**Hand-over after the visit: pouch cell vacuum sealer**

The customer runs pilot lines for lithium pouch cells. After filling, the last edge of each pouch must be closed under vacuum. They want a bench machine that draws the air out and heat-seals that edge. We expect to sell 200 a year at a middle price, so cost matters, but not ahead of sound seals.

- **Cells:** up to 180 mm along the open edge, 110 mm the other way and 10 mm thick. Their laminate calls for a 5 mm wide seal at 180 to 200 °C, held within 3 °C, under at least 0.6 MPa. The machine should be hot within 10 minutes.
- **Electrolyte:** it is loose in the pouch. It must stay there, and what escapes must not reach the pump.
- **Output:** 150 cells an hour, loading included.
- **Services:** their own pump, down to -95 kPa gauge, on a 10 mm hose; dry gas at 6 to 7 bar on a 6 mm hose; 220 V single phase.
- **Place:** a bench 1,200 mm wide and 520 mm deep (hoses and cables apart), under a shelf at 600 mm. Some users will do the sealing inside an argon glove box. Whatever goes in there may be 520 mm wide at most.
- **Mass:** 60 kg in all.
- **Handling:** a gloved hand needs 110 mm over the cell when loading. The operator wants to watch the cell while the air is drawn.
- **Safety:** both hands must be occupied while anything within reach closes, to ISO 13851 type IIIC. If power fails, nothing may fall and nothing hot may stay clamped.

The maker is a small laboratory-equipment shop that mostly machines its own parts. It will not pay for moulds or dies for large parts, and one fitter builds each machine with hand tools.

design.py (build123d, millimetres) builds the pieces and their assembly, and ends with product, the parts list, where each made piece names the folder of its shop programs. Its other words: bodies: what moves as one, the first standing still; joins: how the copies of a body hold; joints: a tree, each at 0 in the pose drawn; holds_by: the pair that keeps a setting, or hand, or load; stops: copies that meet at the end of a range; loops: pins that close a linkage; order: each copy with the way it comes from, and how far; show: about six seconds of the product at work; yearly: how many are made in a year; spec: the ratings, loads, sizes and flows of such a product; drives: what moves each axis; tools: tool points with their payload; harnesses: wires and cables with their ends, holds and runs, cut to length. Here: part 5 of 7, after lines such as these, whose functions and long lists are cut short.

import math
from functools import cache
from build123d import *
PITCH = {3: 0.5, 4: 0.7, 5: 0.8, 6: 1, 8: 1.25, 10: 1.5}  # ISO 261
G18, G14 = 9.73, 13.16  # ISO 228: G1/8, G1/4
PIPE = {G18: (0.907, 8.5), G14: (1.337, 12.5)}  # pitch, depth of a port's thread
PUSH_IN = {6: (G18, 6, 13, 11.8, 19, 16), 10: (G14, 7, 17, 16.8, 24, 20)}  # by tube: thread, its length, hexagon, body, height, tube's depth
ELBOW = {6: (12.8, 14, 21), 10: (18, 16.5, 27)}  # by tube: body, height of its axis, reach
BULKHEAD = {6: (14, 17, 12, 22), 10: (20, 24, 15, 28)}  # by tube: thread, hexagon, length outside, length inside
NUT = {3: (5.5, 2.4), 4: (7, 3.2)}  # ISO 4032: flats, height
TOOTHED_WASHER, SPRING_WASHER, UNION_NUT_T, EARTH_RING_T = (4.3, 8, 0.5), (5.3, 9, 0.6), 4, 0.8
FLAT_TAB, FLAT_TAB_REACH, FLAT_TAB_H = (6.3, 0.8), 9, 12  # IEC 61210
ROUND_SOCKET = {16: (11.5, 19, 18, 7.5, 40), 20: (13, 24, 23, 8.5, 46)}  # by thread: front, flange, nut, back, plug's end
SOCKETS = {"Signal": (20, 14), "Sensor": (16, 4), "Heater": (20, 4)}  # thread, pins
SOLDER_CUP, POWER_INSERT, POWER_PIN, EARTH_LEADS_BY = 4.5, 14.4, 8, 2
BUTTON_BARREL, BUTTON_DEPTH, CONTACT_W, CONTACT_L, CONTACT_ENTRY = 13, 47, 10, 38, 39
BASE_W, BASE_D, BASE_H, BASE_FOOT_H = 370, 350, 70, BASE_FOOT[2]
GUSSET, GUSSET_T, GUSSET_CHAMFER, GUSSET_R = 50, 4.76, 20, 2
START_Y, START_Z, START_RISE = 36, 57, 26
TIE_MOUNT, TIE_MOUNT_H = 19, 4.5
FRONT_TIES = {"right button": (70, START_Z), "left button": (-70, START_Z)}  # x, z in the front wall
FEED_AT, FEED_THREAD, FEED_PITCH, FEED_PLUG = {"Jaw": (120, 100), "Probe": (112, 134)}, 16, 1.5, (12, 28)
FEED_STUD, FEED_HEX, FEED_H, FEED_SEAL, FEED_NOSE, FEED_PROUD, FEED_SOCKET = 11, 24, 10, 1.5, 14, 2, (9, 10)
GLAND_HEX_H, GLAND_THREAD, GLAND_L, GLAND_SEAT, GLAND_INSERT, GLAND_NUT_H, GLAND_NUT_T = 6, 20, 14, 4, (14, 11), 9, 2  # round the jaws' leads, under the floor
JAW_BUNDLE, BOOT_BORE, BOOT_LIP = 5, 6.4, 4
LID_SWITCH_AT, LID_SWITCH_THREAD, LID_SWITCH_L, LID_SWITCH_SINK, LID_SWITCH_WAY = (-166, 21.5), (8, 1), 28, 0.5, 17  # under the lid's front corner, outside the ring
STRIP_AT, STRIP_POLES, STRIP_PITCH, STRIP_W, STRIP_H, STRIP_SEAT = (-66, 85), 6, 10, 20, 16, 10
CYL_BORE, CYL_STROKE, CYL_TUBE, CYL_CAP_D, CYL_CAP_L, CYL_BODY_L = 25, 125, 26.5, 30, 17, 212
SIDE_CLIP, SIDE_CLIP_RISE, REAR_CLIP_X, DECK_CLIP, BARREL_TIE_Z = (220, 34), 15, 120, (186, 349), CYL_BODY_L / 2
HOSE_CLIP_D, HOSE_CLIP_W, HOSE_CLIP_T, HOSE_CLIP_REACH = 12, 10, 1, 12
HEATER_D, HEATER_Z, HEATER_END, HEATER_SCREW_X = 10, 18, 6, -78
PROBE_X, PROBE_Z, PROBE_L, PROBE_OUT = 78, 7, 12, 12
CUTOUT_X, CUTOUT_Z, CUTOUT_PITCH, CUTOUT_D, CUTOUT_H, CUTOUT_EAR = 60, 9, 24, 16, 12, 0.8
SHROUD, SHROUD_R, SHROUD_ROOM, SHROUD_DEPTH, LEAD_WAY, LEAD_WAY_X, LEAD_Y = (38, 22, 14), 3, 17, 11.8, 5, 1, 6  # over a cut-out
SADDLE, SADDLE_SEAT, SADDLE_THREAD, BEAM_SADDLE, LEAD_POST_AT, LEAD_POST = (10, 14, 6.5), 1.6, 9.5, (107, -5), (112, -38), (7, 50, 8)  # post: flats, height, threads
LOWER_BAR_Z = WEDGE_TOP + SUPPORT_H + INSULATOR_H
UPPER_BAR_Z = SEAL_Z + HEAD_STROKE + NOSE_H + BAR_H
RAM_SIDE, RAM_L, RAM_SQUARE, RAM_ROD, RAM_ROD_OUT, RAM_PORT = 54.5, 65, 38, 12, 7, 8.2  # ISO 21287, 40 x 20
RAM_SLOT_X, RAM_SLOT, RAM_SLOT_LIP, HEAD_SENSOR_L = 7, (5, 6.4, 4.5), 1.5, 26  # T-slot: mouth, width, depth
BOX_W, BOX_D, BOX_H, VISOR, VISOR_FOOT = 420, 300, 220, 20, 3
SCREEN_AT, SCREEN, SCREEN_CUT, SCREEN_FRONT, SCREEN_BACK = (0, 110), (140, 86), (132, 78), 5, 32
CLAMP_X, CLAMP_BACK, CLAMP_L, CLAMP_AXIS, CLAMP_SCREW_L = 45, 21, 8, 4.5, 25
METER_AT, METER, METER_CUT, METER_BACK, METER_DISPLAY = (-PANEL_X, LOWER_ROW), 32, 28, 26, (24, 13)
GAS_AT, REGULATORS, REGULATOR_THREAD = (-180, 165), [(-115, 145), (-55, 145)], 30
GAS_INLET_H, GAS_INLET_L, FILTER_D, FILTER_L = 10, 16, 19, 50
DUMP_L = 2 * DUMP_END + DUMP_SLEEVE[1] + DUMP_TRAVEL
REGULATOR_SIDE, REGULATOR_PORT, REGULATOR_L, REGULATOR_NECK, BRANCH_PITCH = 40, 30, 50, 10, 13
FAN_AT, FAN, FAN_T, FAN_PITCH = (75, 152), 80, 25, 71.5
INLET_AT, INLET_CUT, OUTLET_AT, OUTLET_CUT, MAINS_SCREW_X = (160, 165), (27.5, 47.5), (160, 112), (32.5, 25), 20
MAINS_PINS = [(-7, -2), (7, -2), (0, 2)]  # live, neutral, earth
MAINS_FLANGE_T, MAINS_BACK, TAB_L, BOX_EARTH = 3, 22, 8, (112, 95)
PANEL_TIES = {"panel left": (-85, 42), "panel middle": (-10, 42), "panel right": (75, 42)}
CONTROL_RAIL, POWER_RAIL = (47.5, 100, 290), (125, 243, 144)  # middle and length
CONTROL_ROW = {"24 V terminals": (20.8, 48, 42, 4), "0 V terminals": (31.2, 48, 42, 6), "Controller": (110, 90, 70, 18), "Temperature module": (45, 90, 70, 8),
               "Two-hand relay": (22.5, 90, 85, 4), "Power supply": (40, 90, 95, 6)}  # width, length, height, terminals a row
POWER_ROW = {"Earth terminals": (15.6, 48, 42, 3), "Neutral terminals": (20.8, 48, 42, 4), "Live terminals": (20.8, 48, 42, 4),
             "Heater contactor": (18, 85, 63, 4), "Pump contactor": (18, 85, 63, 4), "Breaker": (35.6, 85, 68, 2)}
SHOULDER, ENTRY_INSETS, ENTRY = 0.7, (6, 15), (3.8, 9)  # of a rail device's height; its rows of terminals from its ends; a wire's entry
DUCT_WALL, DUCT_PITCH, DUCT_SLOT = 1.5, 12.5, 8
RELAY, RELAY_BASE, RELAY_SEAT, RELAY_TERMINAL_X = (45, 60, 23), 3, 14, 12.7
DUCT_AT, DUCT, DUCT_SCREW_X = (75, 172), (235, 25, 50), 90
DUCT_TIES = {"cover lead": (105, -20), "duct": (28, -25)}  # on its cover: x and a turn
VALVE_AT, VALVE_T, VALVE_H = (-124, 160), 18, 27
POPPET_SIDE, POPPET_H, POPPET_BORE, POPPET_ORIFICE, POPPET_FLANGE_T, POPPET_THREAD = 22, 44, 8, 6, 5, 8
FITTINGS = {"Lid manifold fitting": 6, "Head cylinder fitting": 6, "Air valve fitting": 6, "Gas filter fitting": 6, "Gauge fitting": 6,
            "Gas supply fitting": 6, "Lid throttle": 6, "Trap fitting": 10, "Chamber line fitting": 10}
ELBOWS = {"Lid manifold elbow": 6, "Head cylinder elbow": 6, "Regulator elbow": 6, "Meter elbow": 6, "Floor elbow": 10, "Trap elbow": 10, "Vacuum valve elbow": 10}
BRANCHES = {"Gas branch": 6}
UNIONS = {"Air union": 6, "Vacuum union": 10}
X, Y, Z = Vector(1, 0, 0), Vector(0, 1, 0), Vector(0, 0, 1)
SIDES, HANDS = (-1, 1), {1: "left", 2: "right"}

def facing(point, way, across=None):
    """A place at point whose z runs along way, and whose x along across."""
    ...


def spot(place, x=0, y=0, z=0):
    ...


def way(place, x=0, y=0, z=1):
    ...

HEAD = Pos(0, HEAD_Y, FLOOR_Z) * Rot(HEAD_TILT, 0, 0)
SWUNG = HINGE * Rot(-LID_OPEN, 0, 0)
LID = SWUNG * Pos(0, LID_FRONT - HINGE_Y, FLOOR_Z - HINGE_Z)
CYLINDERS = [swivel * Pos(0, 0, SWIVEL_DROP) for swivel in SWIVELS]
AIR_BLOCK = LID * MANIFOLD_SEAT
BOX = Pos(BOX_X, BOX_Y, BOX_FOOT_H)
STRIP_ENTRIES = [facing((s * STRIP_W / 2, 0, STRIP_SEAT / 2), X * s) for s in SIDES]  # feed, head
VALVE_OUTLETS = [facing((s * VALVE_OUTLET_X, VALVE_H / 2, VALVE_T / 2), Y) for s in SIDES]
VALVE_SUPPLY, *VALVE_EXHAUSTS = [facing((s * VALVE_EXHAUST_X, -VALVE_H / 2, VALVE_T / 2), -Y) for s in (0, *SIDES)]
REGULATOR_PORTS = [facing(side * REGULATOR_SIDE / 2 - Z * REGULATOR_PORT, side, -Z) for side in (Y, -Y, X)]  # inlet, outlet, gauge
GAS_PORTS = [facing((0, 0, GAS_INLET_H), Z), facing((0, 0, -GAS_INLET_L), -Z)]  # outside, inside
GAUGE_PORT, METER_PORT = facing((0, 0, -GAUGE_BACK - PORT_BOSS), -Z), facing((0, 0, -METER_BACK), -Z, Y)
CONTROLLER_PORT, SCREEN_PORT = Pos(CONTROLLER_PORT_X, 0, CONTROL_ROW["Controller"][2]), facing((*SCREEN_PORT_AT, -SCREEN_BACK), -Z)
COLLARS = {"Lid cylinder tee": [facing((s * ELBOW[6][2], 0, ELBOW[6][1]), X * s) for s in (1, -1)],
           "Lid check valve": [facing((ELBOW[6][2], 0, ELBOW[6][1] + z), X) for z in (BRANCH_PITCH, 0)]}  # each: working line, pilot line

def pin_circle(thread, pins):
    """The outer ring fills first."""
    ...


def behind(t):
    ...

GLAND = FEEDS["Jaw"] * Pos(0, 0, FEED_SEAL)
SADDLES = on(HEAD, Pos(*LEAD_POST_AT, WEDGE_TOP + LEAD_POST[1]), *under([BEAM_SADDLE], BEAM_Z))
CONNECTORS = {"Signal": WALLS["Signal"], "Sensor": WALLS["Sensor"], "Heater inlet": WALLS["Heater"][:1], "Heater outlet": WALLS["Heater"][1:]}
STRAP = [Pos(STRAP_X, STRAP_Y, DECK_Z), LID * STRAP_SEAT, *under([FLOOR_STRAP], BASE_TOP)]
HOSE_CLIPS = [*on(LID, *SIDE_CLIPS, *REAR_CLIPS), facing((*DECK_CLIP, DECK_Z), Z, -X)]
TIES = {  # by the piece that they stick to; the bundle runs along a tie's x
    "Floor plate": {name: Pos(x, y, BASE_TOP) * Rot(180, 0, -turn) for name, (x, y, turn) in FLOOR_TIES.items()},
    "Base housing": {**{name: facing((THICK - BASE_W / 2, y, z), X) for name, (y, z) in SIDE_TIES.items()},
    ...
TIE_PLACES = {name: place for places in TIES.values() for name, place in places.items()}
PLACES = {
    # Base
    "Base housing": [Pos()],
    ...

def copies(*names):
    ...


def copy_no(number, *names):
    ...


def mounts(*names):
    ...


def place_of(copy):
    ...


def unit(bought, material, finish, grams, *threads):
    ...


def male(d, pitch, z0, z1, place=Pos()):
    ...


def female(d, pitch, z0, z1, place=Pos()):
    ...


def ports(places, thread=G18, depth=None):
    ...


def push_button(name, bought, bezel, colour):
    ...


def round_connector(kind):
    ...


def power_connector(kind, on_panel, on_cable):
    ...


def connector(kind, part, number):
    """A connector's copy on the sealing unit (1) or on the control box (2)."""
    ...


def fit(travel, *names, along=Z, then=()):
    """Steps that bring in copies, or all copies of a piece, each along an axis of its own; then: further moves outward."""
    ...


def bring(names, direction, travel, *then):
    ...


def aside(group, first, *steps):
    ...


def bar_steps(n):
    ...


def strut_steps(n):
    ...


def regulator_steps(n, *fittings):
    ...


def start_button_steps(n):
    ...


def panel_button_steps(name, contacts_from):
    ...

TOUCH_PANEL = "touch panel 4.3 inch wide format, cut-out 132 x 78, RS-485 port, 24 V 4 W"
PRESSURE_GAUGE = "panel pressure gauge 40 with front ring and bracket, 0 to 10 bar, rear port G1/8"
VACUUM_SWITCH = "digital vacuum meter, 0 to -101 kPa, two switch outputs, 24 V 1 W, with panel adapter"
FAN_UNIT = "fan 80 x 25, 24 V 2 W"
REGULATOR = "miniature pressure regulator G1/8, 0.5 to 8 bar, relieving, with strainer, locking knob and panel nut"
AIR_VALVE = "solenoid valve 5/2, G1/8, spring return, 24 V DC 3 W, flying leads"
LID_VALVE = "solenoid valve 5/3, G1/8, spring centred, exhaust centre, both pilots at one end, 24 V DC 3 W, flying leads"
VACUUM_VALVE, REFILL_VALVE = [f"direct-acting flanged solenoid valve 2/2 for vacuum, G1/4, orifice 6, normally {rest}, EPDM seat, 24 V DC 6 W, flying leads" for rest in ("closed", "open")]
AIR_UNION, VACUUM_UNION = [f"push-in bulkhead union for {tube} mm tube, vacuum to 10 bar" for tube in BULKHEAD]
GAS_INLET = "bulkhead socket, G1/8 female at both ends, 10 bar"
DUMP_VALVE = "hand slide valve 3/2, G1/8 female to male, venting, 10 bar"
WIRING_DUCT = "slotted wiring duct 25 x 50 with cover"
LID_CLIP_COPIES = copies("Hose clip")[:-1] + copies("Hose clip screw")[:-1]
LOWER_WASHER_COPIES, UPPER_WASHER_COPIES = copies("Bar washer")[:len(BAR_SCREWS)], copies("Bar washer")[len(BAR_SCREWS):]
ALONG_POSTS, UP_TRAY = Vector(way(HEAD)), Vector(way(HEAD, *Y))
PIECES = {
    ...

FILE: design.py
    "Air union nut": unit(AIR_UNION, "brass", "nickel", 3, female(BULKHEAD[6][0], 1, 0, UNION_NUT_T)),
    "Gas inlet": unit(GAS_INLET, "brass", "nickel", 22, male(BULKHEAD[6][0], 1, 0, -GAS_INLET_L), *ports(GAS_PORTS)),
    "Gas inlet nut": unit(GAS_INLET, "brass", "nickel", 3, female(BULKHEAD[6][0], 1, 0, UNION_NUT_T)),
    "Dump valve": unit(DUMP_VALVE, "brass", "nickel", 45, male(G18, PIPE[G18][0], 0, -6), *ports([Pos(0, 0, DUMP_L)])),
    "Dump valve sleeve": unit(DUMP_VALVE, "aluminium", "red paint", 18),
    "Gas filter": unit("in-line gas filter G1/8, sintered element 40 um, 16 bar", "aluminium", "aluminium", 35, male(G18, PIPE[G18][0], 0, -6), *ports([Pos(0, 0, FILTER_L)])),
    "Vacuum union": unit(VACUUM_UNION, "brass", "nickel", 58, male(BULKHEAD[10][0], 1, 0, 2.5 - BULKHEAD[10][3])),
    "Vacuum union nut": unit(VACUUM_UNION, "brass", "nickel", 6, female(BULKHEAD[10][0], 1, 0, UNION_NUT_T)),
    "Silencer": unit("exhaust throttle with sintered silencer G1/8", "brass", "brass", 14, male(G18, PIPE[G18][0], 0, -6)),
    "Lid silencer": unit("sintered silencer G1/8, without throttle", "brass", "brass", 9, male(G18, PIPE[G18][0], 0, -6)),
    "Port plug": unit("port plug G1/8 with sealing ring", "brass", "nickel", 6, male(G18, PIPE[G18][0], 0, -6)),
    **{name: unit(bought, "aluminium", "aluminium", 60, *ports([*VALVE_OUTLETS, VALVE_SUPPLY, *VALVE_EXHAUSTS])) for name, bought in (("Air valve", AIR_VALVE), ("Lid valve", LID_VALVE))},
    "Air valve coil": unit(AIR_VALVE, "pa6 over copper", "black plastic", 60),
    "Lid valve coils": unit(LID_VALVE, "pa6 over copper", "black plastic", 60),
    **{name: unit(bought, "stainless steel", "stainless steel", 125, *ports([Pos(0, 0, POPPET_H)], G14)) for name, bought in (("Vacuum valve", VACUUM_VALVE), ("Refill valve", REFILL_VALVE))},
    "Vacuum valve coil": unit(VACUUM_VALVE, "pa6 over copper", "black plastic", 85),
    "Refill valve coil": unit(REFILL_VALVE, "pa6 over copper", "black plastic", 85),
    "Refill strainer": unit("flat strainer plug G1/4, stainless mesh 100 um", "stainless steel", "stainless steel", 10, male(G14, PIPE[G14][0], 0, -PUSH_IN[10][1])),
    "Refill diffuser": unit("sintered stainless vent diffuser G1/4 with EPDM sealing ring", "stainless steel", "stainless steel", 26, male(G14, PIPE[G14][0], 0, -PUSH_IN[10][1])),
    "Regulator": unit(REGULATOR, "aluminium", "aluminium", 150, male(REGULATOR_THREAD, 1.5, 0, REGULATOR_NECK), *ports(REGULATOR_PORTS)),
    "Regulator knob": unit(REGULATOR, "acetal (POM)", "black plastic", 15),
    "Regulator nut": unit(REGULATOR, "acetal (POM)", "black plastic", 3, female(REGULATOR_THREAD, 1.5, 0, 6)),
    **push_button("Start button", "mushroom push button 22 mm, 40 mm head, momentary, 1 NO + 1 NC", "chrome", "#17a345 plastic"),
    **push_button("Power button", "push button 22 mm, latching, flush, chrome bezel, 1 NO, lit 24 V", "chrome", "#0f7a34 plastic"),
    **push_button("Emergency stop", "emergency stop button 22 mm, low 40 mm head, twist release, 2 NC", "chrome", "#d2281e plastic"),
    "Touch panel": unit(TOUCH_PANEL, "ABS V0", "#3c3e44 plastic", 190),
    "Touch panel mask": unit(TOUCH_PANEL, "PET", "black plastic", 2),
    "Touch panel display": unit(TOUCH_PANEL, "glass", "#e6eef2 plastic", 30),
    "Touch panel lens": unit(TOUCH_PANEL, "PC", "#bfe3c8 plastic", 0.02),
    "Touch panel clamp": unit(TOUCH_PANEL, "zinc steel", "zinc steel", 7, female(4, PITCH[4], 0, CLAMP_L, Pos(0, CLAMP_AXIS))),
    "Gauge": unit(PRESSURE_GAUGE, "steel", "chrome", 70, *ports([GAUGE_PORT])),
    "Gauge dial": unit(PRESSURE_GAUGE, "aluminium", "white paint", 2),
    "Gauge pointer": unit(PRESSURE_GAUGE, "aluminium", "black paint", 0.1),
    "Gauge glass": unit(PRESSURE_GAUGE, "PC", "clear", 2),
    "Gauge bracket": unit(PRESSURE_GAUGE, "zinc steel", "zinc steel", 15),
    "Vacuum meter": unit(VACUUM_SWITCH, "PBT", "white plastic", 45, *ports([METER_PORT])),
    "Vacuum meter display": unit(VACUUM_SWITCH, "acrylic", "black plastic", 1),
    "Vacuum meter clip": unit(VACUUM_SWITCH, "acetal (POM)", "white plastic", 3),
    "Mains inlet": unit("mains inlet IEC 60320 C14 with two-pole switch and fuse T6.3 A, 250 V, screw flange", "PA6-GF30 V0", "black plastic", 35),
    "Pump outlet": unit("mains outlet IEC 60320 sheet F, 250 V 10 A, screw flange", "PA6-GF30 V0", "black plastic", 15),
    **round_connector("Signal"), **round_connector("Sensor"),
    **power_connector("Heater outlet", "female", "male"), **power_connector("Heater inlet", "male", "female"),
    "Fan": unit(FAN_UNIT, "PBT", "black plastic", 50),
    "Fan rotor": unit(FAN_UNIT, "PBT", "black plastic", 24),
    "Control rail": unit(f"top-hat rail EN 60715 35 x 7.5, {CONTROL_RAIL[2]} long", "zinc steel", "zinc steel", 82),
    "Power rail": unit(f"top-hat rail EN 60715 35 x 7.5, {POWER_RAIL[2]} long", "zinc steel", "zinc steel", 49),
    "End stop": unit("screw-clamp end stop for 35 mm rail", "PA6", "grey plastic", 8),
    **{f"{net} terminals": unit(f"block of {ways} bridged rail terminals 2.5 mm2 24 A, top entry, {colour}", "PA6-GF30 V0", f"{colour} plastic", 7 * ways)
       for net, ways, colour in (("24 V", 4, "red"), ("0 V", 6, "dark blue"), ("Earth", 3, "green"), ("Neutral", 4, "blue"), ("Live", 4, "grey"))},
    "Controller": unit("PLC CPU, 14 in, 10 transistor out, RS-485 port, 110 wide, 24 V 12 W", "PC V0", "light grey plastic", 415),
    "Temperature module": unit("PLC temperature module, two type K inputs, two relay drivers, 45 wide, 24 V 2 W", "PC V0", "light grey plastic", 180),
    "Two-hand relay": unit("two-hand safety relay, type IIIC, watches an NO and an NC contact a hand, one redundant NO safety contact, one signal output, 22.5 wide, 24 V 2 W", "PC V0", "yellow plastic", 190),
    "Power supply": unit("rail power supply 230 V to 24 V 2.5 A 60 W", "PC V0", "grey plastic", 330),
    **{name: unit("modular contactor 2 NO, 230 V 20 A, coil 24 V DC 2 W", "PA6-GF30 V0", "light grey plastic", 130) for name in ("Heater contactor", "Pump contactor")},
    "Breaker": unit("circuit breaker 2-pole C6 230 V with 30 mA residual-current trip", "PA6-GF30 V0", "white plastic", 200),
    "Duct": unit(WIRING_DUCT, "PVC", "grey plastic", 38),
    "Duct cover": unit(WIRING_DUCT, "PVC", "grey plastic", 18),
    "Solid state relay": unit("zero-crossing solid-state relay 230 V 10 A, 24 V DC input, shrouded terminals", "white plastic, potted", "black plastic", 103),
}

# Clinch nuts, studs and standoffs go into the bare sheet before it is coated
# The rail devices snap onto their rails from above, and each comes off alone
ORDER = [
    {"put": ["Floor plate-1"]},
    *fit(25, "Chamber ring", "Wedge ring", "Floor elbow", "Feedthrough seal", "Jaw gland", "Probe feedthrough", "Lid switch", "Lid switch nut", "Terminal strip", *mounts(*TIES["Floor plate"])),
    *fit(15, "Jaw gland insert", "Jaw gland nut", "Jaw gland boot"),  # the nut stays loose until the leads are through
    *fit(10, "Refill diffuser", "Vacuum valve ring-2"), bring(copies("Refill valve", "Refill valve coil"), -Z, 10), *fit(50, *copies("Vacuum valve screw")[2:], "Refill strainer"),
    *fit(20, "Terminal strip screw", "Floor earth stud", "Earth washer-3", "Earth nut-3"),
    aside("ram", copies("Head cylinder", "Head cylinder rod"), *fit(10, "Head cylinder elbow", "Head cylinder fitting"), *fit(RAM_L, "Head sensor"), *fit(10, "Head sensor screw")),
    aside("wedge", ["Wedge block-1"], *fit(30, "Dowel", "Post seal", "Ball bush", "Ball bush screw", "Wiper ring"), bring(["@ram"], -ALONG_POSTS, 60), *fit(80, "Head cylinder screw")),
    bring(["@wedge"], ALONG_POSTS, 110), *fit(35, "Wedge screw"),
    aside("lower jaw", ["Lower bar-1"], *bar_steps(1), *fit(10, "Bar support", along=-Z), *fit(55, *LOWER_WASHER_COPIES, "Lower bar screw"),
          bring(copies("Tray bracket"), -UP_TRAY, 30), *fit(35, "Bracket washer", "Bracket screw")),
    bring(["@lower jaw"], ALONG_POSTS, 70), *fit(40, "Bar support screw"),
    *fit(160, "Guide post"), *fit(20, "Yoke", along=-Z), *fit(40, "Yoke screw"),
    *fit(15, "Lead post", "Tie saddle-1", "Saddle screw-1"),
    aside("tray", ["Tray-1"], *fit(10, "Tray facing", "Cell stop"), *fit(10, "Cell stop nut", along=-Z), *fit(20, "Wing screw")),
    bring(["@tray"], ALONG_POSTS, 60), *fit(15, "Tray screw"),
    aside("beam", ["Beam-1"], *fit(15, "Tie saddle-2", "Saddle screw-2"), *fit(15, "Jack pad", along=-Z)),  # vacuum grease keeps the pads in meanwhile
    aside("upper jaw", ["Upper bar-1"], *bar_steps(2), bring(["@beam"], ALONG_POSTS, 10), *fit(55, *UPPER_WASHER_COPIES, "Upper bar screw"), *fit(25, "Jack screw"), *fit(15, "Bar guard", "Bar guard screw")),
    bring(["@upper jaw"], ALONG_POSTS, 70), *fit(40, "Beam sleeve", "Beam screw"), *fit(25, "Cut-out", "Cut-out shroud", "Cut-out screw"), *fit(12, "Probe plug"),
    bring(copies("Wing"), Z, 20), *fit(40, "Wing plate screw", "Eye block", "Eye block screw", "Hinge block", "Hinge block screw"),
    aside("air block", ["Lid manifold-1"], *fit(10, "Lid manifold elbow", "Lid manifold fitting")),
    *[aside(f"lug {n}", [f"Hinge lug-{n}"], *fit(15, f"Hinge bush-{2 * n - 1}", f"Hinge bush-{2 * n}")) for n in HANDS],
    aside("lid", ["Lid-1"], *fit(20, "Window ring", "Window", "Window screw"), *[bring([f"@lug {n}"], way(SWUNG, *Y), 20) for n in HANDS], *fit(25, "Hinge lug screw"),
          bring(["@air block"], way(AIR_BLOCK), 20), *fit(35, "Lid magnet", "Lid manifold screw", *LID_CLIP_COPIES),
          *strut_steps(1), *strut_steps(2), *fit(10, "Lid cylinder tee", "Lid check valve")),
    bring(["@lid"], Z, 220), *fit(80, "Hinge pin"), bring(copies("Hinge clip"), Y, 20), *fit(20, "Hinge pin screw"),
    bring(copies("Eye washer"), -Y, 40), *fit(40, "Eye screw"), *fit(15, "Hose clip-5", "Hose clip screw-5", "Strap washer", "Strap screw"),
    aside("trap", ["Trap head-1"], *fit(15, "Dip tube", "Trap gasket", "Trap cup", along=-Z), *fit(10, "Trap fitting", "Trap elbow")),
    aside("welded housing", ["Base housing-1"], *fit(GUSSET, "Foot gusset", along=X, then=[-Z * 30])),
    aside("base", ["@welded housing"], *fit(5, *copies("Bottom cover nut")[:2], then=[X * 30, -Z * 30]),
          *fit(5, *copies("Bottom cover nut")[2:], then=[-X * 30, -Z * 30]), *fit(20, "Earth stud-1", along=-Z), *fit(20, "Earth washer-1", "Earth nut-1"),
          *start_button_steps(1), *start_button_steps(2),
          *fit(25, "Air union-1", "Air union-2", "Air union nut-1", "Air union nut-2"),
          *fit(15, *[connector(kind, "socket", 1) for kind in SOCKETS], along=-Z, then=[-Y * 25, X * 45, -Z * BASE_H]), *fit(15, *[connector(kind, "socket nut", 1) for kind in SOCKETS]),
          *fit(50, *mounts(*TIES["Base housing"]), then=[-Z * BASE_H]), bring(["@trap"], Y, 30), *fit(35, "Trap screw", then=[-X * 45, -Z * BASE_H])),
    bring(["@base"], -Z, 90), *fit(80, "Base screw"), *fit(20, "Earth lock nut-1", "Earth lock nut-3"),
    aside("bottom", ["Bottom cover-1"], *fit(20, "Earth stud-4", along=-Z), *fit(20, "Earth washer-5", "Earth tab-2", "Earth nut-5")),
    bring(["@bottom"], -Z, 20), *fit(20, "Base foot", along=-Z), *fit(35, "Bottom cover screw", "Base foot screw"),
    aside("air valve 1", copies("Air valve", "Air valve coil"), *fit(10, *copies("Air valve fitting")[:3], "Silencer")),
    aside("air valve 2", copies("Lid valve", "Lid valve coils"), *fit(10, *copies("Air valve fitting")[3:], "Lid throttle", "Lid silencer")),
    aside("vacuum block", ["Vacuum manifold-1"], *fit(10, "Vacuum valve ring-1"), bring(copies("Vacuum valve", "Vacuum valve coil"), Z, 10),
          *fit(50, *copies("Vacuum valve screw")[:2]), *fit(10, "Vacuum valve elbow", "Meter elbow-2", "Chamber line fitting")),
    aside("gear", ["Mounting plate-1"], *fit(12, "Plate nut", "Air valve nut", "Control rail", "Power rail", "Rail screw"),
          *fit(CONTROL_RAIL[2], "End stop-1", *CONTROL_ROW, "End stop-3", along=X), *fit(POWER_RAIL[2], "End stop-2", *POWER_ROW, "End stop-4", along=X),
          *fit(60, "Duct", "Duct screw", "Heat sink", "Heat sink screw", "Solid state relay", "Relay screw"),
          *[bring([f"@{group}"], Z, 30) for group in ("air valve 1", "air valve 2", "vacuum block")], *fit(45, "Air valve screw", "Vacuum manifold screw")),
    aside("cover", ["Box cover-1"], *fit(20, "Earth stud-3", along=-Z), *fit(20, "Earth washer-4", "Earth tab-1", "Earth nut-4")),
    aside("control box", ["Chassis-1"], *fit(5, "Box cover nut", "Box foot nut"), *fit(20, "Standoff", "Earth stud-2", "Box foot", along=-Z),
          *fit(25, "Box foot screw", "Earth washer-2", "Earth nut-2", *mounts(*TIES["Chassis"])),
          bring(copies("Touch panel", "Touch panel mask", "Touch panel display", "Touch panel lens"), -Y, 40),
          bring(copies("Touch panel clamp")[:2], -Y, CLAMP_L + 0.5, -Z * 6, -X * 130, Z * BOX_H), bring(copies("Touch panel clamp")[2:], -Y, CLAMP_L + 0.5, Z * 70),
          *fit(CLAMP_SCREW_L, "Touch panel screw"),
          bring(["@gear"], Z, BOX_H), *fit(15, "Mounting plate screw"),
          *fit(30, *copies("Air union")[2:], "Gas inlet", "Vacuum union"), *fit(28, *copies("Air union nut")[2:], "Gas inlet nut", "Vacuum union nut"),
          bring(copies("Dump valve", "Dump valve sleeve"), Y, 10), *fit(10, "Gas supply fitting", "Gas filter", "Gas filter fitting"),
          *fit(15, *[connector(kind, "socket", 2) for kind in SOCKETS], along=-Z), *fit(15, *[connector(kind, "socket nut", 2) for kind in SOCKETS]),
          *regulator_steps(1, "Gas branch", "Regulator elbow-1", "Regulator elbow-2"), *regulator_steps(2, "Port plug", "Regulator elbow-3", "Regulator elbow-4"),
          bring(copies("Fan", "Fan rotor"), -Y, 20), *fit(40, "Fan screw", "Mains inlet", "Pump outlet"), *fit(15, "Fan nut", "Mains screw", "Mains nut"),
          bring(copies("Gauge", "Gauge dial", "Gauge pointer", "Gauge glass"), -Y, 40), bring(copies("Vacuum meter", "Vacuum meter display"), -Y, 30),
          *fit(32, "Gauge bracket", along=-Z), *fit(32, "Vacuum meter clip"), *fit(10, "Gauge fitting", "Meter elbow-1"),
          *panel_button_steps("Emergency stop", Z), *panel_button_steps("Power button", Y),
          *fit(20, "Earth lock nut-2", "Duct cover", *mounts(*DUCT_TIES)), bring(["@cover"], Z, BOX_H + 5), *fit(12, "Box cover screw")),
    bring(["@control box"], X, 50),
    *fit(15, *[f"{kind} plug" for kind in CONNECTORS]),
]

# Hoses and wiring

def end(copy, by, offset=Pos(), **more):
    """The end of a run on a copy, leaving along the offset's z."""
    place = place_of(copy) * offset
    if "pins" in more:
        more["pins"] = {str(k + 1): spot(place, *point) for k, point in enumerate(more["pins"])}
    return {"on": copy, "by": by, "at": spot(place), "out": way(place), **more}


def mouth(copy, inside=False, branch=0):
    """The seat of the tube in a push-in fitting."""
    name = copy.rsplit("-", 1)[0]
    tube = {**UNIONS, **FITTINGS, **ELBOWS, **BRANCHES, **dict.fromkeys(COLLARS, 6)}[name]
    if name in COLLARS:
        collar = COLLARS[name][branch]
    elif name in UNIONS:
        collar = behind(BULKHEAD[tube][3]) if inside else Pos(0, 0, BULKHEAD[tube][2])
    elif name in FITTINGS:
        collar = Pos(0, 0, PUSH_IN[tube][4])
    else:
        collar = facing((ELBOW[tube][2], branch * BRANCH_PITCH / 2, ELBOW[tube][1]), X)
    return end(copy, "fitting", collar * Pos(0, 0, -PUSH_IN[tube][5]))


def ties(bundle, *names):
    return {f"{name} tie": {"tie": mount, "at": spot(TIE_PLACES[name], z=TIE_MOUNT_H + bundle / 2), "along": way(TIE_PLACES[name], *X)} for name, mount in zip(names, mounts(*names))}


def clip(number):  # it goes round its hoses before its screw is driven
    place = HOSE_CLIPS[number - 1]
    return {"by": f"Hose clip-{number}", "at": spot(place, z=HOSE_CLIP_D / 2 + HOSE_CLIP_T), "along": way(place, *X)}


def poles(side, *numbers):
    """Poles of the terminal strip on its feed (0) or head (1) side, numbered from the rear."""
    across = {k: STRIP_PITCH * (k - (STRIP_POLES + 1) / 2) for k in numbers}
    entry = STRIP_ENTRIES[side]
    return {**end("Terminal strip-1", "ferrule", entry * Pos(sum(across.values()) / len(across)), fitted_in_place=True),
            "pins": {str(k): spot(PLACES["Terminal strip"][0] * entry, x) for k, x in across.items()}}


def cups(kind, number):
    thread, pins = SOCKETS[kind]
    return end(connector(kind, "socket", number), "solder", behind(ROUND_SOCKET[thread][3] + SOLDER_CUP), pins=[(p.X, -p.Y) for p in pin_circle(thread, pins)], fitted_in_place=True)


def earth(number, out):
    place = place_of(f"Earth nut-{number}")
    stud = ("Earth stud-1", "Earth stud-2", "Floor earth stud-1")[number - 1]
    return {"on": stud, "by": "ring M4", "at": spot(place, z=NUT[4][1]), "out": list(out), "row": way(place), "fitted_in_place": True}


def strap_ring(number):  # the ring goes on its screw before that is driven
    place = STRAP[number - 1]
    return {"on": f"Strap screw-{number}", "by": "ring M4", "at": spot(place, z=TOOTHED_WASHER[2]), "out": list(-X), "row": way(place), "fitted_in_place": True}


def cover_tab(number):
    return end(f"Earth tab-{number}", "spade 6.3", Pos(FLAT_TAB_REACH, 0, FLAT_TAB_H))


def contacts(copy, side, blocks=SIDES):
    """The terminals on one side of a button's two contact blocks, or of one of them."""
    middle = sum(blocks) / len(blocks)
    return end(copy, "ferrule", facing((middle * CONTACT_W / 2, side * CONTACT_L / 2, -CONTACT_ENTRY), Y * side), pins=[((s - middle) * CONTACT_W / 2, 0) for s in blocks])


def in_box(*points):
    return [spot(BOX, *point) for point in points]


def tubing(tube, first, last, colour="light grey", plastic="PU"):
    return {"kind": f"{colour} {plastic} hose {tube}x{HOSE_BORE[tube]}", "d": tube, "from": first, "to": last}


def hose(name, tube, first, last, length, *points, after=None, holds=None, **more):
    harness = {"name": name, "ends": {"a": first, "b": last}, "holds": holds or {}, "runs": [["a", length, *points, "b"]], "cables": [tubing(tube, "a", "b", **more)]}
    return {**harness, "after": after} if after else harness


def lid_hoses(n):
    """The two hoses of a lid cylinder hang in a loop beside its swivel, then follow the lid's walls to the manifold. A third runs up the barrel to the check valve's pilot."""
    s, cylinder = SIDES[n - 1], CYLINDERS[n - 1]
    fittings = dict(zip(LID_WAYS, copy_no(n, *COLLARS)))
    ends = {**{f"{part} {use}": mouth(fittings[use], branch=k) for k, part in enumerate(("cylinder", "pilot")) for use in LID_WAYS},
            **{f"manifold {use}": mouth(f"Lid manifold fitting-{2 * n - 1 + k}") for k, use in enumerate(LID_WAYS)}}
    return {"name": f"Lid hoses {HANDS[n]}", "after": "Eye screw-2", "ends": ends,
            "holds": {"barrel": {"tie": f"Lid cylinder-{n}", "at": spot(cylinder, 0, CYL_TUBE / 2 + 6.2, BARREL_TIE_Z), "along": way(cylinder)}, "side": clip(n), "rear": clip(n + 2)},
            "runs": [["cylinder shut", 128, spot(LID, s * 193, 170, 33), "side"],
                     ["cylinder open", 98, "barrel", 235, spot(cylinder, 0, 44, 35), spot(cylinder, 0, 46, 5), spot(LID, s * 192, 178, 42), "side"],
                     ["pilot open", 97, "barrel", 97, "pilot shut"],
                     ["side", 149, spot(LID, s * 181, 278, 58), spot(LID, s * 162, 301, 87), "rear"],
                     *[["rear", 90, f"manifold {use}"] for use in LID_WAYS]],
            "cables": [*[tubing(6, f"cylinder {use}", f"manifold {use}") for use in LID_WAYS], tubing(6, "pilot shut", "pilot open")]}


def plugs(kind):
    """The two ends of a cable between the units."""
    thread, pins = SOCKETS[kind]
    return {f"{kind} {key}": end(connector(kind, "socket", n), f"M17 {pins}", Pos(0, 0, ROUND_SOCKET[thread][4]), drawn=connector(kind, "plug", n), keyed="keyway and number of pins")
            for key, n in (("unit", 1), ("box", 2))}


def link(kind, cable, d, cores):
    return {"kind": cable, "d": d, "from": f"{kind} unit", "to": f"{kind} box", "cores": [[net, str(k + 1), str(k + 1), colour, amps] for k, (net, colour, amps) in enumerate(cores)]}


def entries(name, side, *numbers):
    """Terminals on the front (-1) or rear (1) shoulder of a rail device, numbered from the left and from the outer row."""
    width, length, height, ways = {**CONTROL_ROW, **POWER_ROW}[name]
    points = {k: Vector(width * (column + 0.5) / ways - width / 2, side * (length / 2 - ENTRY_INSETS[tier]), SHOULDER * height) for k in numbers for tier, column in [divmod(k - 1, ways)]}
    return {**end(f"{name}-1", "ferrule", Pos(sum(points.values(), Vector()) / len(points))), "pins": {str(k): spot(PLACES[name][0], *point) for k, point in points.items()}}


def relay_screws(number, side):
    return end(f"Solid state relay-{number}", "screw", facing((0, side * RELAY[1] / 2, RELAY_SEAT + 2), Y * side), pins=[(s * RELAY_TERMINAL_X, 0) for s in SIDES])


def tabs(copy, cut):
    return end(copy, "spade 4.8", Pos(0, 12 - cut[1] / 2) * behind(MAINS_BACK + TAB_L), pins=[(x, -y) for x, y in MAINS_PINS])


def fork(x, y, z, along=X):
    return {"at": spot(BOX, x, y, z), "along": list(along)}


def slot_x(slot):
    return DUCT_AT[0] + (slot - (int(DUCT[0] / DUCT_PITCH) + 1) / 2) * DUCT_PITCH


def through_slot(slot, side, z, drop=18):
    """Leads a run down beside the duct and in through one of its slots."""
    x, wall = slot_x(slot), DUCT_AT[1] + side * DUCT[1] / 2
    return in_box((x, wall + side * 8, z + drop), (x, wall + side * 4, z + 2), (x, wall - side * 3, z))


def wired(size, *wires):
    return [[net, first, last, f"{size} {colour}", amps] for net, first, last, colour, amps in wires]


def sleeved(*via):
    """A run in a glass-fibre sleeve."""
    return {"via": list(via), "cover": "white sleeve"}


def probe_pair(n, first, last, own_pins=False):
    """The two cores of a jaw's thermocouple, on the same pins all the way to the controller."""
    return {"kind": "2x0.22 blue thermocouple flex cable", "d": 2.4, "from": first, "to": last,
            "cores": [[net, str(k + 1 if own_pins else 2 * n - 1 + k), str(2 * n - 1 + k), colour, amps] for k, (net, colour, amps) in enumerate(SENSOR_CORES[2 * n - 2:2 * n])]}


def jaw_cores(n):
    """A jaw's five leads: net, its ends under the floor and in the chamber, colour, amps."""
    net = HEATER_CORES[n - 1][0]
    cores = ((net, "cut-out.1", f"strip.{n}"), (f"{net}_SAFE", "cut-out.2", f"links.{n + 4}"), (f"{net}_SAFE", "heater.1", f"strip.{n + 4}"), ("HEAT_N", "heater.2", "strip.3"), ("PE", "heater.3", "strip.4"))
    return [(name, below, f"{JAWS[n]} {above}", *(("green-yellow", 0) if name == "PE" else ("white", HEATER_AMPS))) for name, above, below in cores]


HOSE_BORE, LID_WAYS = {6: 4, 10: 6.5}, ("shut", "open")
HEATER_AMPS = 1.4
HEATER_CORES = [("HEAT_LOWER", "brown", HEATER_AMPS), ("HEAT_UPPER", "black", HEATER_AMPS), ("HEAT_N", "blue", 2 * HEATER_AMPS), ("PE", "green-yellow", 0)]
SENSOR_CORES = [("K_LOWER+", "green", 0), ("K_LOWER-", "white", 0), ("K_UPPER+", "green", 0), ("K_UPPER-", "white", 0)]
BUTTON_AMPS, POPPET_AMPS = 0.02, 0.25
BUTTON_CORES = [("LEFT_COMMON", "white", "left front.1", 1), ("LEFT_NO", "grey", "left rear.1", 2), ("LEFT_NC", "grey-pink", "left rear.2", 3),  # net, colour, terminal of button and of relay
                ("RIGHT_COMMON", "yellow", "right front.1", 5), ("RIGHT_NO", "pink", "right rear.1", 6), ("RIGHT_NC", "red-blue", "right rear.2", 7)]
SIGNAL_CORES = [("+24V", "brown", 0.04), ("0V", "blue", 0.04), ("LID_SHUT", "black", 0.01), ("HEAD_DOWN", "violet", 0.01), ("HEAD_CALL", "green", 0.13), ("HEAD_VALVE", "red", 0.13),
                ("REFILL_SHUT", "white-green", POPPET_AMPS), ("0V", "brown-green", POPPET_AMPS), *[(net, colour, BUTTON_AMPS) for net, colour, _, _ in BUTTON_CORES]]
FIRST_BUTTON_PIN = len(SIGNAL_CORES) - len(BUTTON_CORES) + 1
IN_BASE, IN_BOX = "Base screw-6", "Power button contacts-1"  # the steps after which each housing is piped and wired
JAWS = {1: "lower", 2: "upper"}
POPPET_LEADS = facing((-POPPET_SIDE / 2, 0, 10), -X)

# Thin gas flashes over at mains voltage, so no mains contact lies in the chamber: the leads of heaters and cut-outs run unbroken through the gland to the terminal strip.
JAW_LEADS = {
    "name": "Jaw leads", "after": "Cut-out-2",
    "ends": {**{f"{jaw} heater": end(f"Heater-{n}", "lead", facing(-X * (HEATER_D + 1) / 2 + Z * HEATER_END / 2, -X)) for n, jaw in JAWS.items()},
             **{f"{jaw} cut-out": end(f"Cut-out-{n}", "lead", facing((CUTOUT_D / 2, LEAD_Y, CUTOUT_H - 4), X), pins=[(0, 2 * s) for s in SIDES]) for n, jaw in JAWS.items()},
             "strip": poles(1, 1, 2, 3, 4, 5, 6), "links": poles(0, 5, 6)},
    "holds": {"upper": {"at": spot(HEAD, 106, 20, UPPER_BAR_Z - 4), "along": way(HEAD)},
              "lower": {"at": spot(HEAD, 109, -25, LOWER_BAR_Z + HEATER_Z - 2), "along": way(HEAD, 0.35, -1, 0.2)},
              **{f"{jaw} tie": {"tie": f"Tie saddle-{n}", "at": spot(SADDLES[n - 1], z=SADDLE[2] + 2.5), "along": way(SADDLES[n - 1], *Y)} for n, jaw in JAWS.items()},
              "root": {"at": spot(PLACES["Jaw gland boot"][0], z=FEED_PLUG[1] + 8), "along": [0, 0, 1]},
              "boot": {"by": "Jaw gland boot-1", "at": spot(PLACES["Jaw gland boot"][0], z=FEED_PLUG[1] - BOOT_LIP / 2), "along": way(GLAND)},
              "gland": {"by": "Jaw gland insert-1", "at": spot(GLAND, z=GLAND_SEAT + GLAND_INSERT[1] / 2), "along": way(GLAND)},
              **ties(6, "head leads"), "fork": {"at": [5, 80, 81], "along": [1, 0, 0]}},
    "runs": [sleeved("upper heater", 23, "upper"), sleeved("upper cut-out", 45, spot(HEAD, 95, 19, UPPER_BAR_Z - 15), "upper"),
             sleeved("lower heater", 22, "lower"), sleeved("lower cut-out", 77, spot(HEAD, 96, 17, LOWER_BAR_Z + 2), spot(HEAD, 104, 0, LOWER_BAR_Z + 4), "lower"),
             sleeved("upper", 32, "upper tie", 125, [112, 116, 225], [118, 102, 185], "root"), sleeved("lower", 14, "lower tie", 66, [117, 118, 164], "root"),
             ["root", 10, "boot", 59, "gland", 125, [116, 99, 58], [98, 94, 50], [66, 83, 70], "head leads tie", 29.5, "fork", 60, "strip"],
             ["fork", 148, [-40, 54, 78], [-75, 45, 80], [-98, 48, 82], [-99, 62, 84], "links"]],
    "wires": wired("0.5 mm2 PTFE", *[lead for n in JAWS for lead in jaw_cores(n)]),  # poles 3 and 4 take twin ferrules
}
PROBE_LEADS = {
    "name": "Probe leads", "after": "Probe plug-1",
    "ends": {**{f"{jaw} probe": end(f"Thermocouple-{n}", "lead", Pos(0, 0, PROBE_OUT)) for n, jaw in JAWS.items()},
             "plug": {**end("Probe plug-1", "push-pull 4", Pos(0, 0, FEED_PLUG[1]), drawn="Probe plug-1"), "on": "Probe feedthrough-1"}},
    "runs": [["upper probe", 120, [88, 116, 212], [106, 120, 190], [108, 131, 162], "plug"], ["lower probe", 69, [85, 156, 163], [103, 140, 155], "plug"]],
    "cables": [probe_pair(n, f"{jaw} probe", "plug", True) for n, jaw in JAWS.items()],
}
PROBE_TAILS = {
    "name": "Probe tails", "after": IN_BASE,
    "ends": {"probe": end("Probe feedthrough-1", "lead", Pos(0, 0, FEED_H)), "sense": cups("Sensor", 1)},
    "holds": ties(5, "probes front", "probes middle", "probes rear"),
    "runs": [["probe", 145, [98, 148, 57], [60, 177, 64], "probes front tie", 130, [-72, 189, 81], "probes middle tie", 64.5, "probes rear tie", 70, "sense"]],
    "cables": [probe_pair(n, "probe", "sense") for n in JAWS],
}
HEATER_FEED = {
    "name": "Heater feed", "after": IN_BASE,
    "ends": {"socket": cups("Heater", 1), "strip": poles(0, 1, 2, 3, 4), "base": earth(1, -Z - X), "floor": earth(3, -Y - X / 3)},
    "holds": {**ties(6, "feed", "feed front", "feed rear"), "fork": {"at": [-160, 300, 62], "along": [0.7, 0.7, 0]}},
    "runs": [["strip", 60, "feed tie", 90, "feed front tie", 93, "feed rear tie", 44, "fork", 38, "socket"], ["floor", 60, [-110, 100, 77], [-123, 96, 79], "feed tie"],
             ["fork", 125, [-120, 312, 40], [-85, 335, 30], "base"]],
    "wires": wired("0.75 mm2", *[(net, f"socket.{k + 1}", f"strip.{k + 1}", colour, amps) for k, (net, colour, amps) in enumerate(HEATER_CORES[:3])],
                   *[("PE", first, last, "green-yellow", 0) for first, last in (("socket.4", "base.1"), ("base.1", "floor.1"), ("floor.1", "strip.4"))]),
}

BASE_SIGNALS = {
    "name": "Base signals", "after": IN_BASE,
    "ends": {**{f"{hand} {face}": contacts(f"Start button contacts-{n}", side, blocks) for n, hand in HANDS.items()
                for face, side, blocks in (("front", -1, [-1]), ("link", -1, [1]), ("rear", 1, SIDES))},
             "lid": end("Lid switch-1", "lead", Pos(0, 0, LID_SWITCH_L)), "head": end("Head sensor-1", "lead", Pos(0, 2, HEAD_SENSOR_L)),
             "refill valve": end("Refill valve coil-1", "lead", POPPET_LEADS), "socket": cups("Signal", 1)},
    "holds": {**ties(3, "refill"), **ties(4, *FRONT_TIES), **ties(5, "head sensor"), **ties(7, "signals front"), **ties(8, "signals rear"),
              "right": {"at": [105, 14, START_Z], "along": [1, 0.2, 0]}, "left": {"at": [-100, 14, START_Z], "along": [-1, 0.3, 0]},
              "corner": {"at": [-150, 90, 48], "along": [-0.7, 0.7, 0]}},
    "runs": [["right front", 50, [135, 6, START_Z], "right"], ["right rear", 85, [135, 70, START_Z], [122, 40, START_Z], "right"],
             ["right", 36, "right button tie", 141, "left button tie", 31, "left", 94, [-122, 50, 54], "corner"],
             ["corner", 53, "signals front tie", 133, "signals rear tie", 148, [-150, 298, 36], [-105, 296, 48], "socket"],
             ["left front", 55, [-135, 6, START_Z], "left"], ["left rear", 33, "corner"], *[[f"{hand} front", 17, f"{hand} link"] for hand in HANDS.values()],
             ["lid", 85, [-158, 12, 66], [-143, 7, 67], [-120, 13, 62], "left"],
             ["head", 150, [-28, 228, 52], [-85, 205, 66], "head sensor tie", 110, [-165, 212, 62], "signals rear tie"],
             ["refill valve", 50, "refill tie", 95, [-92, 183, 73], "head sensor tie"]],
    "wires": wired("0.25 mm2", *[(net, f"socket.{pin}", terminal, colour, BUTTON_AMPS) for pin, (net, colour, terminal, _) in enumerate(BUTTON_CORES, FIRST_BUTTON_PIN)],
                   *[(f"{hand.upper()}_COMMON", f"{hand} front.1", f"{hand} link.1", "white", BUTTON_AMPS) for hand in HANDS.values()],  # from a twin ferrule to the NC block
                   ("REFILL_SHUT", "socket.7", "refill valve.1", "violet", POPPET_AMPS), ("0V", "refill valve.2", "socket.8", "blue", POPPET_AMPS)),
    "cables": [{"kind": f"{len(pins)}x0.14 cable", "d": d, "from": sensor, "to": "socket",
                "cores": [[SIGNAL_CORES[pin - 1][0], str(k), str(pin), colour, SIGNAL_CORES[pin - 1][2]] for k, (pin, colour) in enumerate(zip(pins, ("brown", "blue", "black", "white")), 1)]}
               for sensor, d, pins in (("lid", 3.5, (1, 3, 5, 6)), ("head", 2.9, (1, 2, 4)))],
}

MAINS_Z, CONTROL_Z = 27, 46  # the two levels in the duct
MAINS_FEED = {
    "name": "Mains feed", "after": IN_BOX,
    "ends": {"earth": entries("Earth terminals", -1, 3), "neutral": entries("Neutral terminals", -1, 1, 2, 3, 4), "live": entries("Live terminals", -1, 1, 2, 3, 4),
             "heat": entries("Heater contactor", -1, 3, 4), "pump": entries("Pump contactor", -1, 3, 4), "breaker": entries("Breaker", -1, 1, 2),
             "supply": entries("Power supply", 1, 4, 5, 6)},
    "holds": {f"slot {k}": fork(slot_x(k) + by, DUCT_AT[1], MAINS_Z) for k, by in ((10, 8), (12, 4), (14, -6), (16, -12), (17, -10))},
    "runs": [["earth", 95, *through_slot(9, 1, MAINS_Z), "slot 10"], ["neutral", 80, *through_slot(10, 1, MAINS_Z), "slot 10"], ["live", 80, *through_slot(12, 1, MAINS_Z), "slot 12"],
             ["heat", 80, *through_slot(14, 1, MAINS_Z, 40), "slot 14"], ["pump", 85, *through_slot(16, 1, MAINS_Z, 40), "slot 16"],
             ["breaker", 85, *through_slot(17, 1, MAINS_Z, 44), "slot 17"], ["supply", 105, *through_slot(17, -1, MAINS_Z, 62), "slot 17"],
             {"via": ["slot 10", 21.2, "slot 12", 15.2, "slot 14", 19.2, "slot 16", 14.7, "slot 17"], "in": "Duct-1"}],
    "wires": wired("0.75 mm2", ("L", "breaker.1", "live.4", "brown", 5), ("N", "breaker.2", "neutral.4", "blue", 5),
                   ("L", "live.1", "heat.3", "brown", 2.8), ("N", "neutral.1", "heat.4", "blue", 2.8), ("L", "live.2", "pump.3", "brown", 1.8), ("N", "neutral.2", "pump.4", "blue", 1.8),
                   ("L", "live.3", "supply.6", "brown", 0.4), ("N", "neutral.3", "supply.5", "blue", 0.4), ("PE", "earth.3", "supply.4", "green-yellow", 0)),
}

MAINS_REAR = {
    "name": "Mains rear", "after": IN_BOX,
    "ends": {"inlet": tabs("Mains inlet-1", INLET_CUT), "outlet": tabs("Pump outlet-1", OUTLET_CUT), "breaker": entries("Breaker", 1, 1, 2), "stud": earth(2, -X),
             "heat": entries("Heater contactor", 1, 3, 4), "pump": entries("Pump contactor", 1, 3, 4), "earth": entries("Earth terminals", 1, 1, 2, 3),
             "lower": relay_screws(1, 1), "upper": relay_screws(2, 1), "socket": cups("Heater", 2)},
    "holds": {"low": fork(132, 270, 96, Y - X - Z), **ties(6, "mains"), "left": fork(55, 280, 70, -2 * X - Y - Z), "relays": fork(32, 282, 55, -X)},
    "runs": [["inlet", 100, *in_box((150, 238, 146), (134, 244, 118)), "low"], ["outlet", 65, *in_box((148, 240, 108), (138, 256, 102)), "low"],
             ["low", 65, *in_box((105, 286, 80)), "mains tie", 31, "left", 30, "relays"],
             ["breaker", 53, *in_box((160, 277, 88)), "low"], ["pump", 36, "low"], ["heat", 60, *in_box((120, 281, 77)), "mains tie"], ["stud", 60, *in_box((80, 290, 93)), "left"],
             ["earth", 32, "left"], ["socket", 45, *in_box((42, 268, 82)), "left"], ["upper", 22, "relays"], ["lower", 75, *in_box((-15, 283, 52)), "relays"]],
    "wires": wired("0.75 mm2", ("L_IN", "inlet.1", "breaker.1", "brown", 5), ("N_IN", "inlet.2", "breaker.2", "blue", 5), ("PE", "inlet.3", "stud.1", "green-yellow", 0),
                   ("PE", "stud.1", "earth.2", "green-yellow", 0), ("PE", "earth.3", "outlet.3", "green-yellow", 0), ("PE", "earth.1", "socket.4", "green-yellow", 0),
                   ("PUMP_L", "pump.3", "outlet.1", "brown", 1.8), ("PUMP_N", "pump.4", "outlet.2", "blue", 1.8),
                   ("HEAT_L", "heat.3", "upper.2", "brown", 2.8), ("HEAT_L", "upper.2", "lower.2", "brown", HEATER_AMPS), ("HEAT_N", "heat.4", "socket.3", "blue", 2.8),
                   ("HEAT_LOWER", "lower.1", "socket.1", "brown", HEATER_AMPS), ("HEAT_UPPER", "upper.1", "socket.2", "black", HEATER_AMPS)),
}

COILS = {"head valve": "Air valve coil-1", "lid valve": "Lid valve coils-1", "vacuum valve": "Vacuum valve coil-1"}
CONTROL_LOOM = {
    "name": "Control loom", "after": IN_BOX,
    "ends": {"plus front": entries("24 V terminals", -1, 1, 2, 3, 4), "plus rear": entries("24 V terminals", 1, 1, 2, 3, 4),
             "zero front": entries("0 V terminals", -1, *range(1, 7)), "zero rear": entries("0 V terminals", 1, *range(1, 7)),
             "inputs": entries("Controller", -1, *range(1, 9)), "outputs": entries("Controller", 1, *range(1, 10)), "drivers": entries("Temperature module", 1, 5, 6, 7, 8),
             "hands front": entries("Two-hand relay", -1, *range(1, 5)), "hands rear": entries("Two-hand relay", 1, *range(1, 9)), "supply": entries("Power supply", -1, 1, 3, 4),
             "heat": entries("Heater contactor", -1, 1, 2), "pump": entries("Pump contactor", -1, 1, 2), "lower": relay_screws(1, -1), "upper": relay_screws(2, -1),
             "power in": contacts("Power button contacts-1", -1), "power out": contacts("Power button contacts-1", 1),
             "stop in": contacts("Emergency stop contacts-1", -1), "stop out": contacts("Emergency stop contacts-1", 1),
             "screen": end("Touch panel-1", "screw", Pos(22, -8) * behind(SCREEN_BACK), pins=[(2.5 * s, 0) for s in SIDES]),
             "meter": end("Vacuum meter-1", "lead", facing(((METER_CUT - 0.4) / 2, 0, 5 - METER_BACK), X)),
             "fan": end("Fan-1", "lead", facing((FAN / 2, 30, 10), X)), "socket": cups("Signal", 2),
             "head valve": end(COILS["head valve"], "lead", facing(((VALVE_H - 1) / 2, 0, 20), X)), "lid valve": end(COILS["lid valve"], "lead", facing(((VALVE_H - 1) / 2, 0, 20), X)),
             "vacuum valve": end(COILS["vacuum valve"], "lead", POPPET_LEADS)},
    "holds": {**ties(7, *PANEL_TIES), **ties(3, "fan"),
              "buttons": fork(150, 44, 112, -X), "riser": fork(100, 34, 74, Z), "middle": fork(15, 11, 42), "blocks front": fork(-72, 62, 70, Y), "blocks rear": fork(-62, 138, 72, Y),
              "valves": fork(-72, 192, 60), "back": fork(-58, 255, 78, Y), "duct end": fork(-50, 168, 58, X - Z / 2),
              **{f"slot {k}": fork(slot_x(k) - 6, DUCT_AT[1], CONTROL_Z) for k in (2, 3, 5, 12, 13, 14)}},
    "runs": [["power in", 21, "buttons"], ["power out", 100, *in_box((150, 42, 172), (164, 44, 140)), "buttons"], ["supply", 30, "buttons"], ["stop in", 50, *in_box((168, 41, 90)), "buttons"],
             ["buttons", 80, *in_box((112, 40, 102)), "riser"], ["hands front", 70, *in_box((120, 52, 96), (103, 40, 90)), "riser"], ["stop out", 14, "riser"],
             ["riser", 58, "panel right tie", 60.5, "middle", 25.3, "panel middle tie", 76, "panel left tie"],
             ["panel left tie", 85, *in_box((-102, 30, 50)), "blocks front", 80, "blocks rear", 38, "duct end", 30, "slot 2"],
             ["screen", 94, *in_box((24, 46, 82), (28, 38, 55)), "middle"], ["inputs", 95, *in_box((-5, 48, 80), (2, 40, 55)), "middle"], ["meter", 58, "panel left tie"],
             ["plus front", 30, "blocks front"], ["zero front", 37, "blocks front"], ["plus rear", 34, "blocks rear"], ["zero rear", 32, "blocks rear"],
             ["vacuum valve", 130, *in_box((-124, 106, 66), (-80, 112, 72)), "blocks rear"], ["valves", 34, "duct end"], ["head valve", 50, "valves"], ["lid valve", 31, "valves"],
             ["fan", 27, "fan tie", 95, *in_box((-22, 280, 108)), "back"], ["socket", 39, "back"], ["back", 95, *in_box((-60, 200, 66)), "duct end"],
             {"via": ["slot 2", 12.6, "slot 3", 25.2, "slot 5", 88, "slot 12", 12.6, "slot 13", 12.6, "slot 14"], "in": "Duct-1"},
             ["lower", 40, *through_slot(2, 1, CONTROL_Z, 3), "slot 2"], ["outputs", 65, *through_slot(3, -1, CONTROL_Z, 28), "slot 3"], ["upper", 36, *through_slot(5, 1, CONTROL_Z, 3), "slot 5"],
             ["drivers", 65, *through_slot(12, -1, CONTROL_Z, 28), "slot 12"], ["heat", 60, *through_slot(13, 1, CONTROL_Z, 22), "slot 13"],
             ["hands rear", 75, *through_slot(14, -1, CONTROL_Z, 38), "slot 14"], ["pump", 70, *through_slot(15, 1, CONTROL_Z, 22), "slot 14"]],
    "wires": [*wired("0.5 mm2", ("24V_SUPPLY", "supply.1", "power in.1", "red", 1.8), ("+24V", "power out.1", "plus front.1", "red", 1.8), ("0V", "supply.3", "zero front.1", "blue", 1.8)),
              *wired("0.25 mm2", ("+24V", "stop in.2", "power out.2", "red", 0.02), ("0V", "supply.4", "power in.2", "blue", 0.02),
                     ("+24V", "plus front.2", "inputs.1", "red", 0.6), ("0V", "zero front.2", "inputs.2", "blue", 0.6),
                     ("+24V", "plus front.3", "screen.1", "red", 0.2), ("0V", "zero front.3", "screen.2", "blue", 0.2),
                     ("+24V", "plus front.4", "hands front.1", "red", 0.1), ("0V", "zero front.4", "hands front.2", "blue", 0.1),
                     ("+24V", "plus rear.1", "meter.1", "brown", 0.05), ("0V", "zero front.5", "meter.2", "blue", 0.05),
                     ("+24V", "plus rear.2", "stop in.1", "red", 1), ("24V_SAFE", "stop out.1", "outputs.2", "orange", 1), ("0V", "zero rear.1", "outputs.1", "blue", 0.05),
                     ("+24V", "hands front.1", "stop in.2", "red", 0.04), ("STOP_CLEAR", "stop out.2", "hands front.3", "white", 0.02), ("STOP_CLEAR", "hands front.3", "inputs.3", "white", 0.01),
                     ("BOTH_HANDS", "hands front.4", "inputs.4", "white", 0.01), ("LID_SHUT", "socket.3", "inputs.5", "black", 0.01),
                     ("HEAD_DOWN", "socket.4", "inputs.8", "violet", 0.01),
                     ("VACUUM_REACHED", "meter.3", "inputs.6", "black", 0.01), ("VACUUM_RELEASED", "meter.4", "inputs.7", "white", 0.01),
                     ("+24V", "plus rear.3", "fan.1", "red", 0.1), ("0V", "zero rear.1", "fan.2", "blue", 0.1),
                     ("+24V", "plus rear.4", "socket.1", "brown", 0.04), ("0V", "zero front.6", "socket.2", "blue", 0.04),
                     *[(net, f"socket.{pin}", f"hands rear.{terminal}", colour, BUTTON_AMPS) for pin, (net, colour, _, terminal) in enumerate(BUTTON_CORES, FIRST_BUTTON_PIN)],
                     ("HEAD_CALL", "outputs.3", "socket.5", "green", 0.13), ("HEAD_VALVE", "socket.6", "head valve.1", "violet", 0.13),
                     ("SHUT_CALL", "outputs.4", "hands rear.4", "green", 0.13), ("LID_DOWN", "hands rear.8", "lid valve.1", "violet", 0.13), ("LID_UP", "outputs.9", "lid valve.3", "violet", 0.13),
                     ("VACUUM_VALVE", "outputs.5", "vacuum valve.1", "violet", POPPET_AMPS),
                     ("REFILL_SHUT", "outputs.6", "socket.7", "violet", POPPET_AMPS), ("0V", "socket.8", "zero rear.5", "blue", POPPET_AMPS),
                     *[("0V", f"{coil}.2", f"zero rear.{k + 2}", "blue", 0.25) for k, coil in enumerate(COILS)],
                     ("HEAT_ON", "outputs.7", "heat.1", "violet", 0.1), ("PUMP_ON", "outputs.8", "pump.1", "violet", 0.1),
                     ("0V", "zero rear.6", "heat.2", "blue", 0.2), ("0V", "heat.2", "pump.2", "blue", 0.1),
                     *[(f"DRIVE_{jaw.upper()}{sign}", f"drivers.{2 * n + 3 + k}", f"{jaw}.{k + 1}", "grey", 0.02) for n, jaw in JAWS.items() for k, sign in enumerate("+-")])],
}

PANEL_LINK = {
    "name": "Panel link", "after": IN_BOX,
    "ends": {"screen": end("Touch panel-1", "pluggable 3.81 3", SCREEN_PORT, row=list(X)), "controller": end("Controller-1", "pluggable 3.81 3", CONTROLLER_PORT, row=list(X))},
    "runs": [["screen", 80, "controller"]],
    "cables": [{"kind": "2x0.14 twisted pair cable", "d": 2.6, "from": "screen", "to": "controller", "cores": [["RS485_A", "1", "1", "yellow", 0.01], ["RS485_B", "2", "2", "green", 0.01]]}],
}
MODULE_SUPPLY = {
    "name": "Module supply", "after": IN_BOX,
    "ends": {"controller": entries("Controller", -1, 17, 18), "module": entries("Temperature module", -1, 7, 8)},
    "runs": [["controller", 75, "module"]],
    "wires": wired("0.25 mm2", ("+24V", "controller.17", "module.8", "red", 0.1), ("0V", "controller.18", "module.7", "blue", 0.1)),
}

SENSOR_LEADS = {
    "name": "Thermocouple leads", "after": mounts("duct")[0],
    "ends": {"socket": cups("Sensor", 2), "module": entries("Temperature module", 1, 1, 2, 3, 4)},
    "holds": ties(4, "duct"),
    "runs": [["socket", 135, *in_box((-2, 215, 80)), "duct tie", 115, *in_box((58, 160, 90), (76, 147, 108)), "module"]],
    "cables": [{"kind": "4x0.22 green thermocouple cable", "d": 4, "from": "socket", "to": "module",
                "cores": [[net, str(k + 1), str(k + 1), colour, amps] for k, (net, colour, amps) in enumerate(SENSOR_CORES)]}],
}

LID_STRAP = {
    "name": "Lid earth strap", "after": "Strap screw-2",
    "ends": {"deck": strap_ring(1), "lid": strap_ring(2)},
    "runs": [["deck", 100, [-195, 334, 127], "lid"]],
    "wires": wired("1.5 mm2 flex", ("PE", "deck.1", "lid.1", "green-yellow", 0)),
}

COVER_EARTH_LEAD = {
    "name": "Cover earth lead", "after": mounts("duct")[0],
    "ends": {"earth": entries("Earth terminals", -1, 1), "cover": cover_tab(1)},
    "holds": ties(3, "cover lead"),
    "runs": [["earth", 90, *in_box((65, 212, 76), (78, 186, 73)), "cover lead tie", 145, *in_box((138, 168, 84), (140, 195, 128)), "cover"]],
    "wires": wired("1.5 mm2 flex", ("PE", "earth.1", "cover.1", "green-yellow", 0)),
}
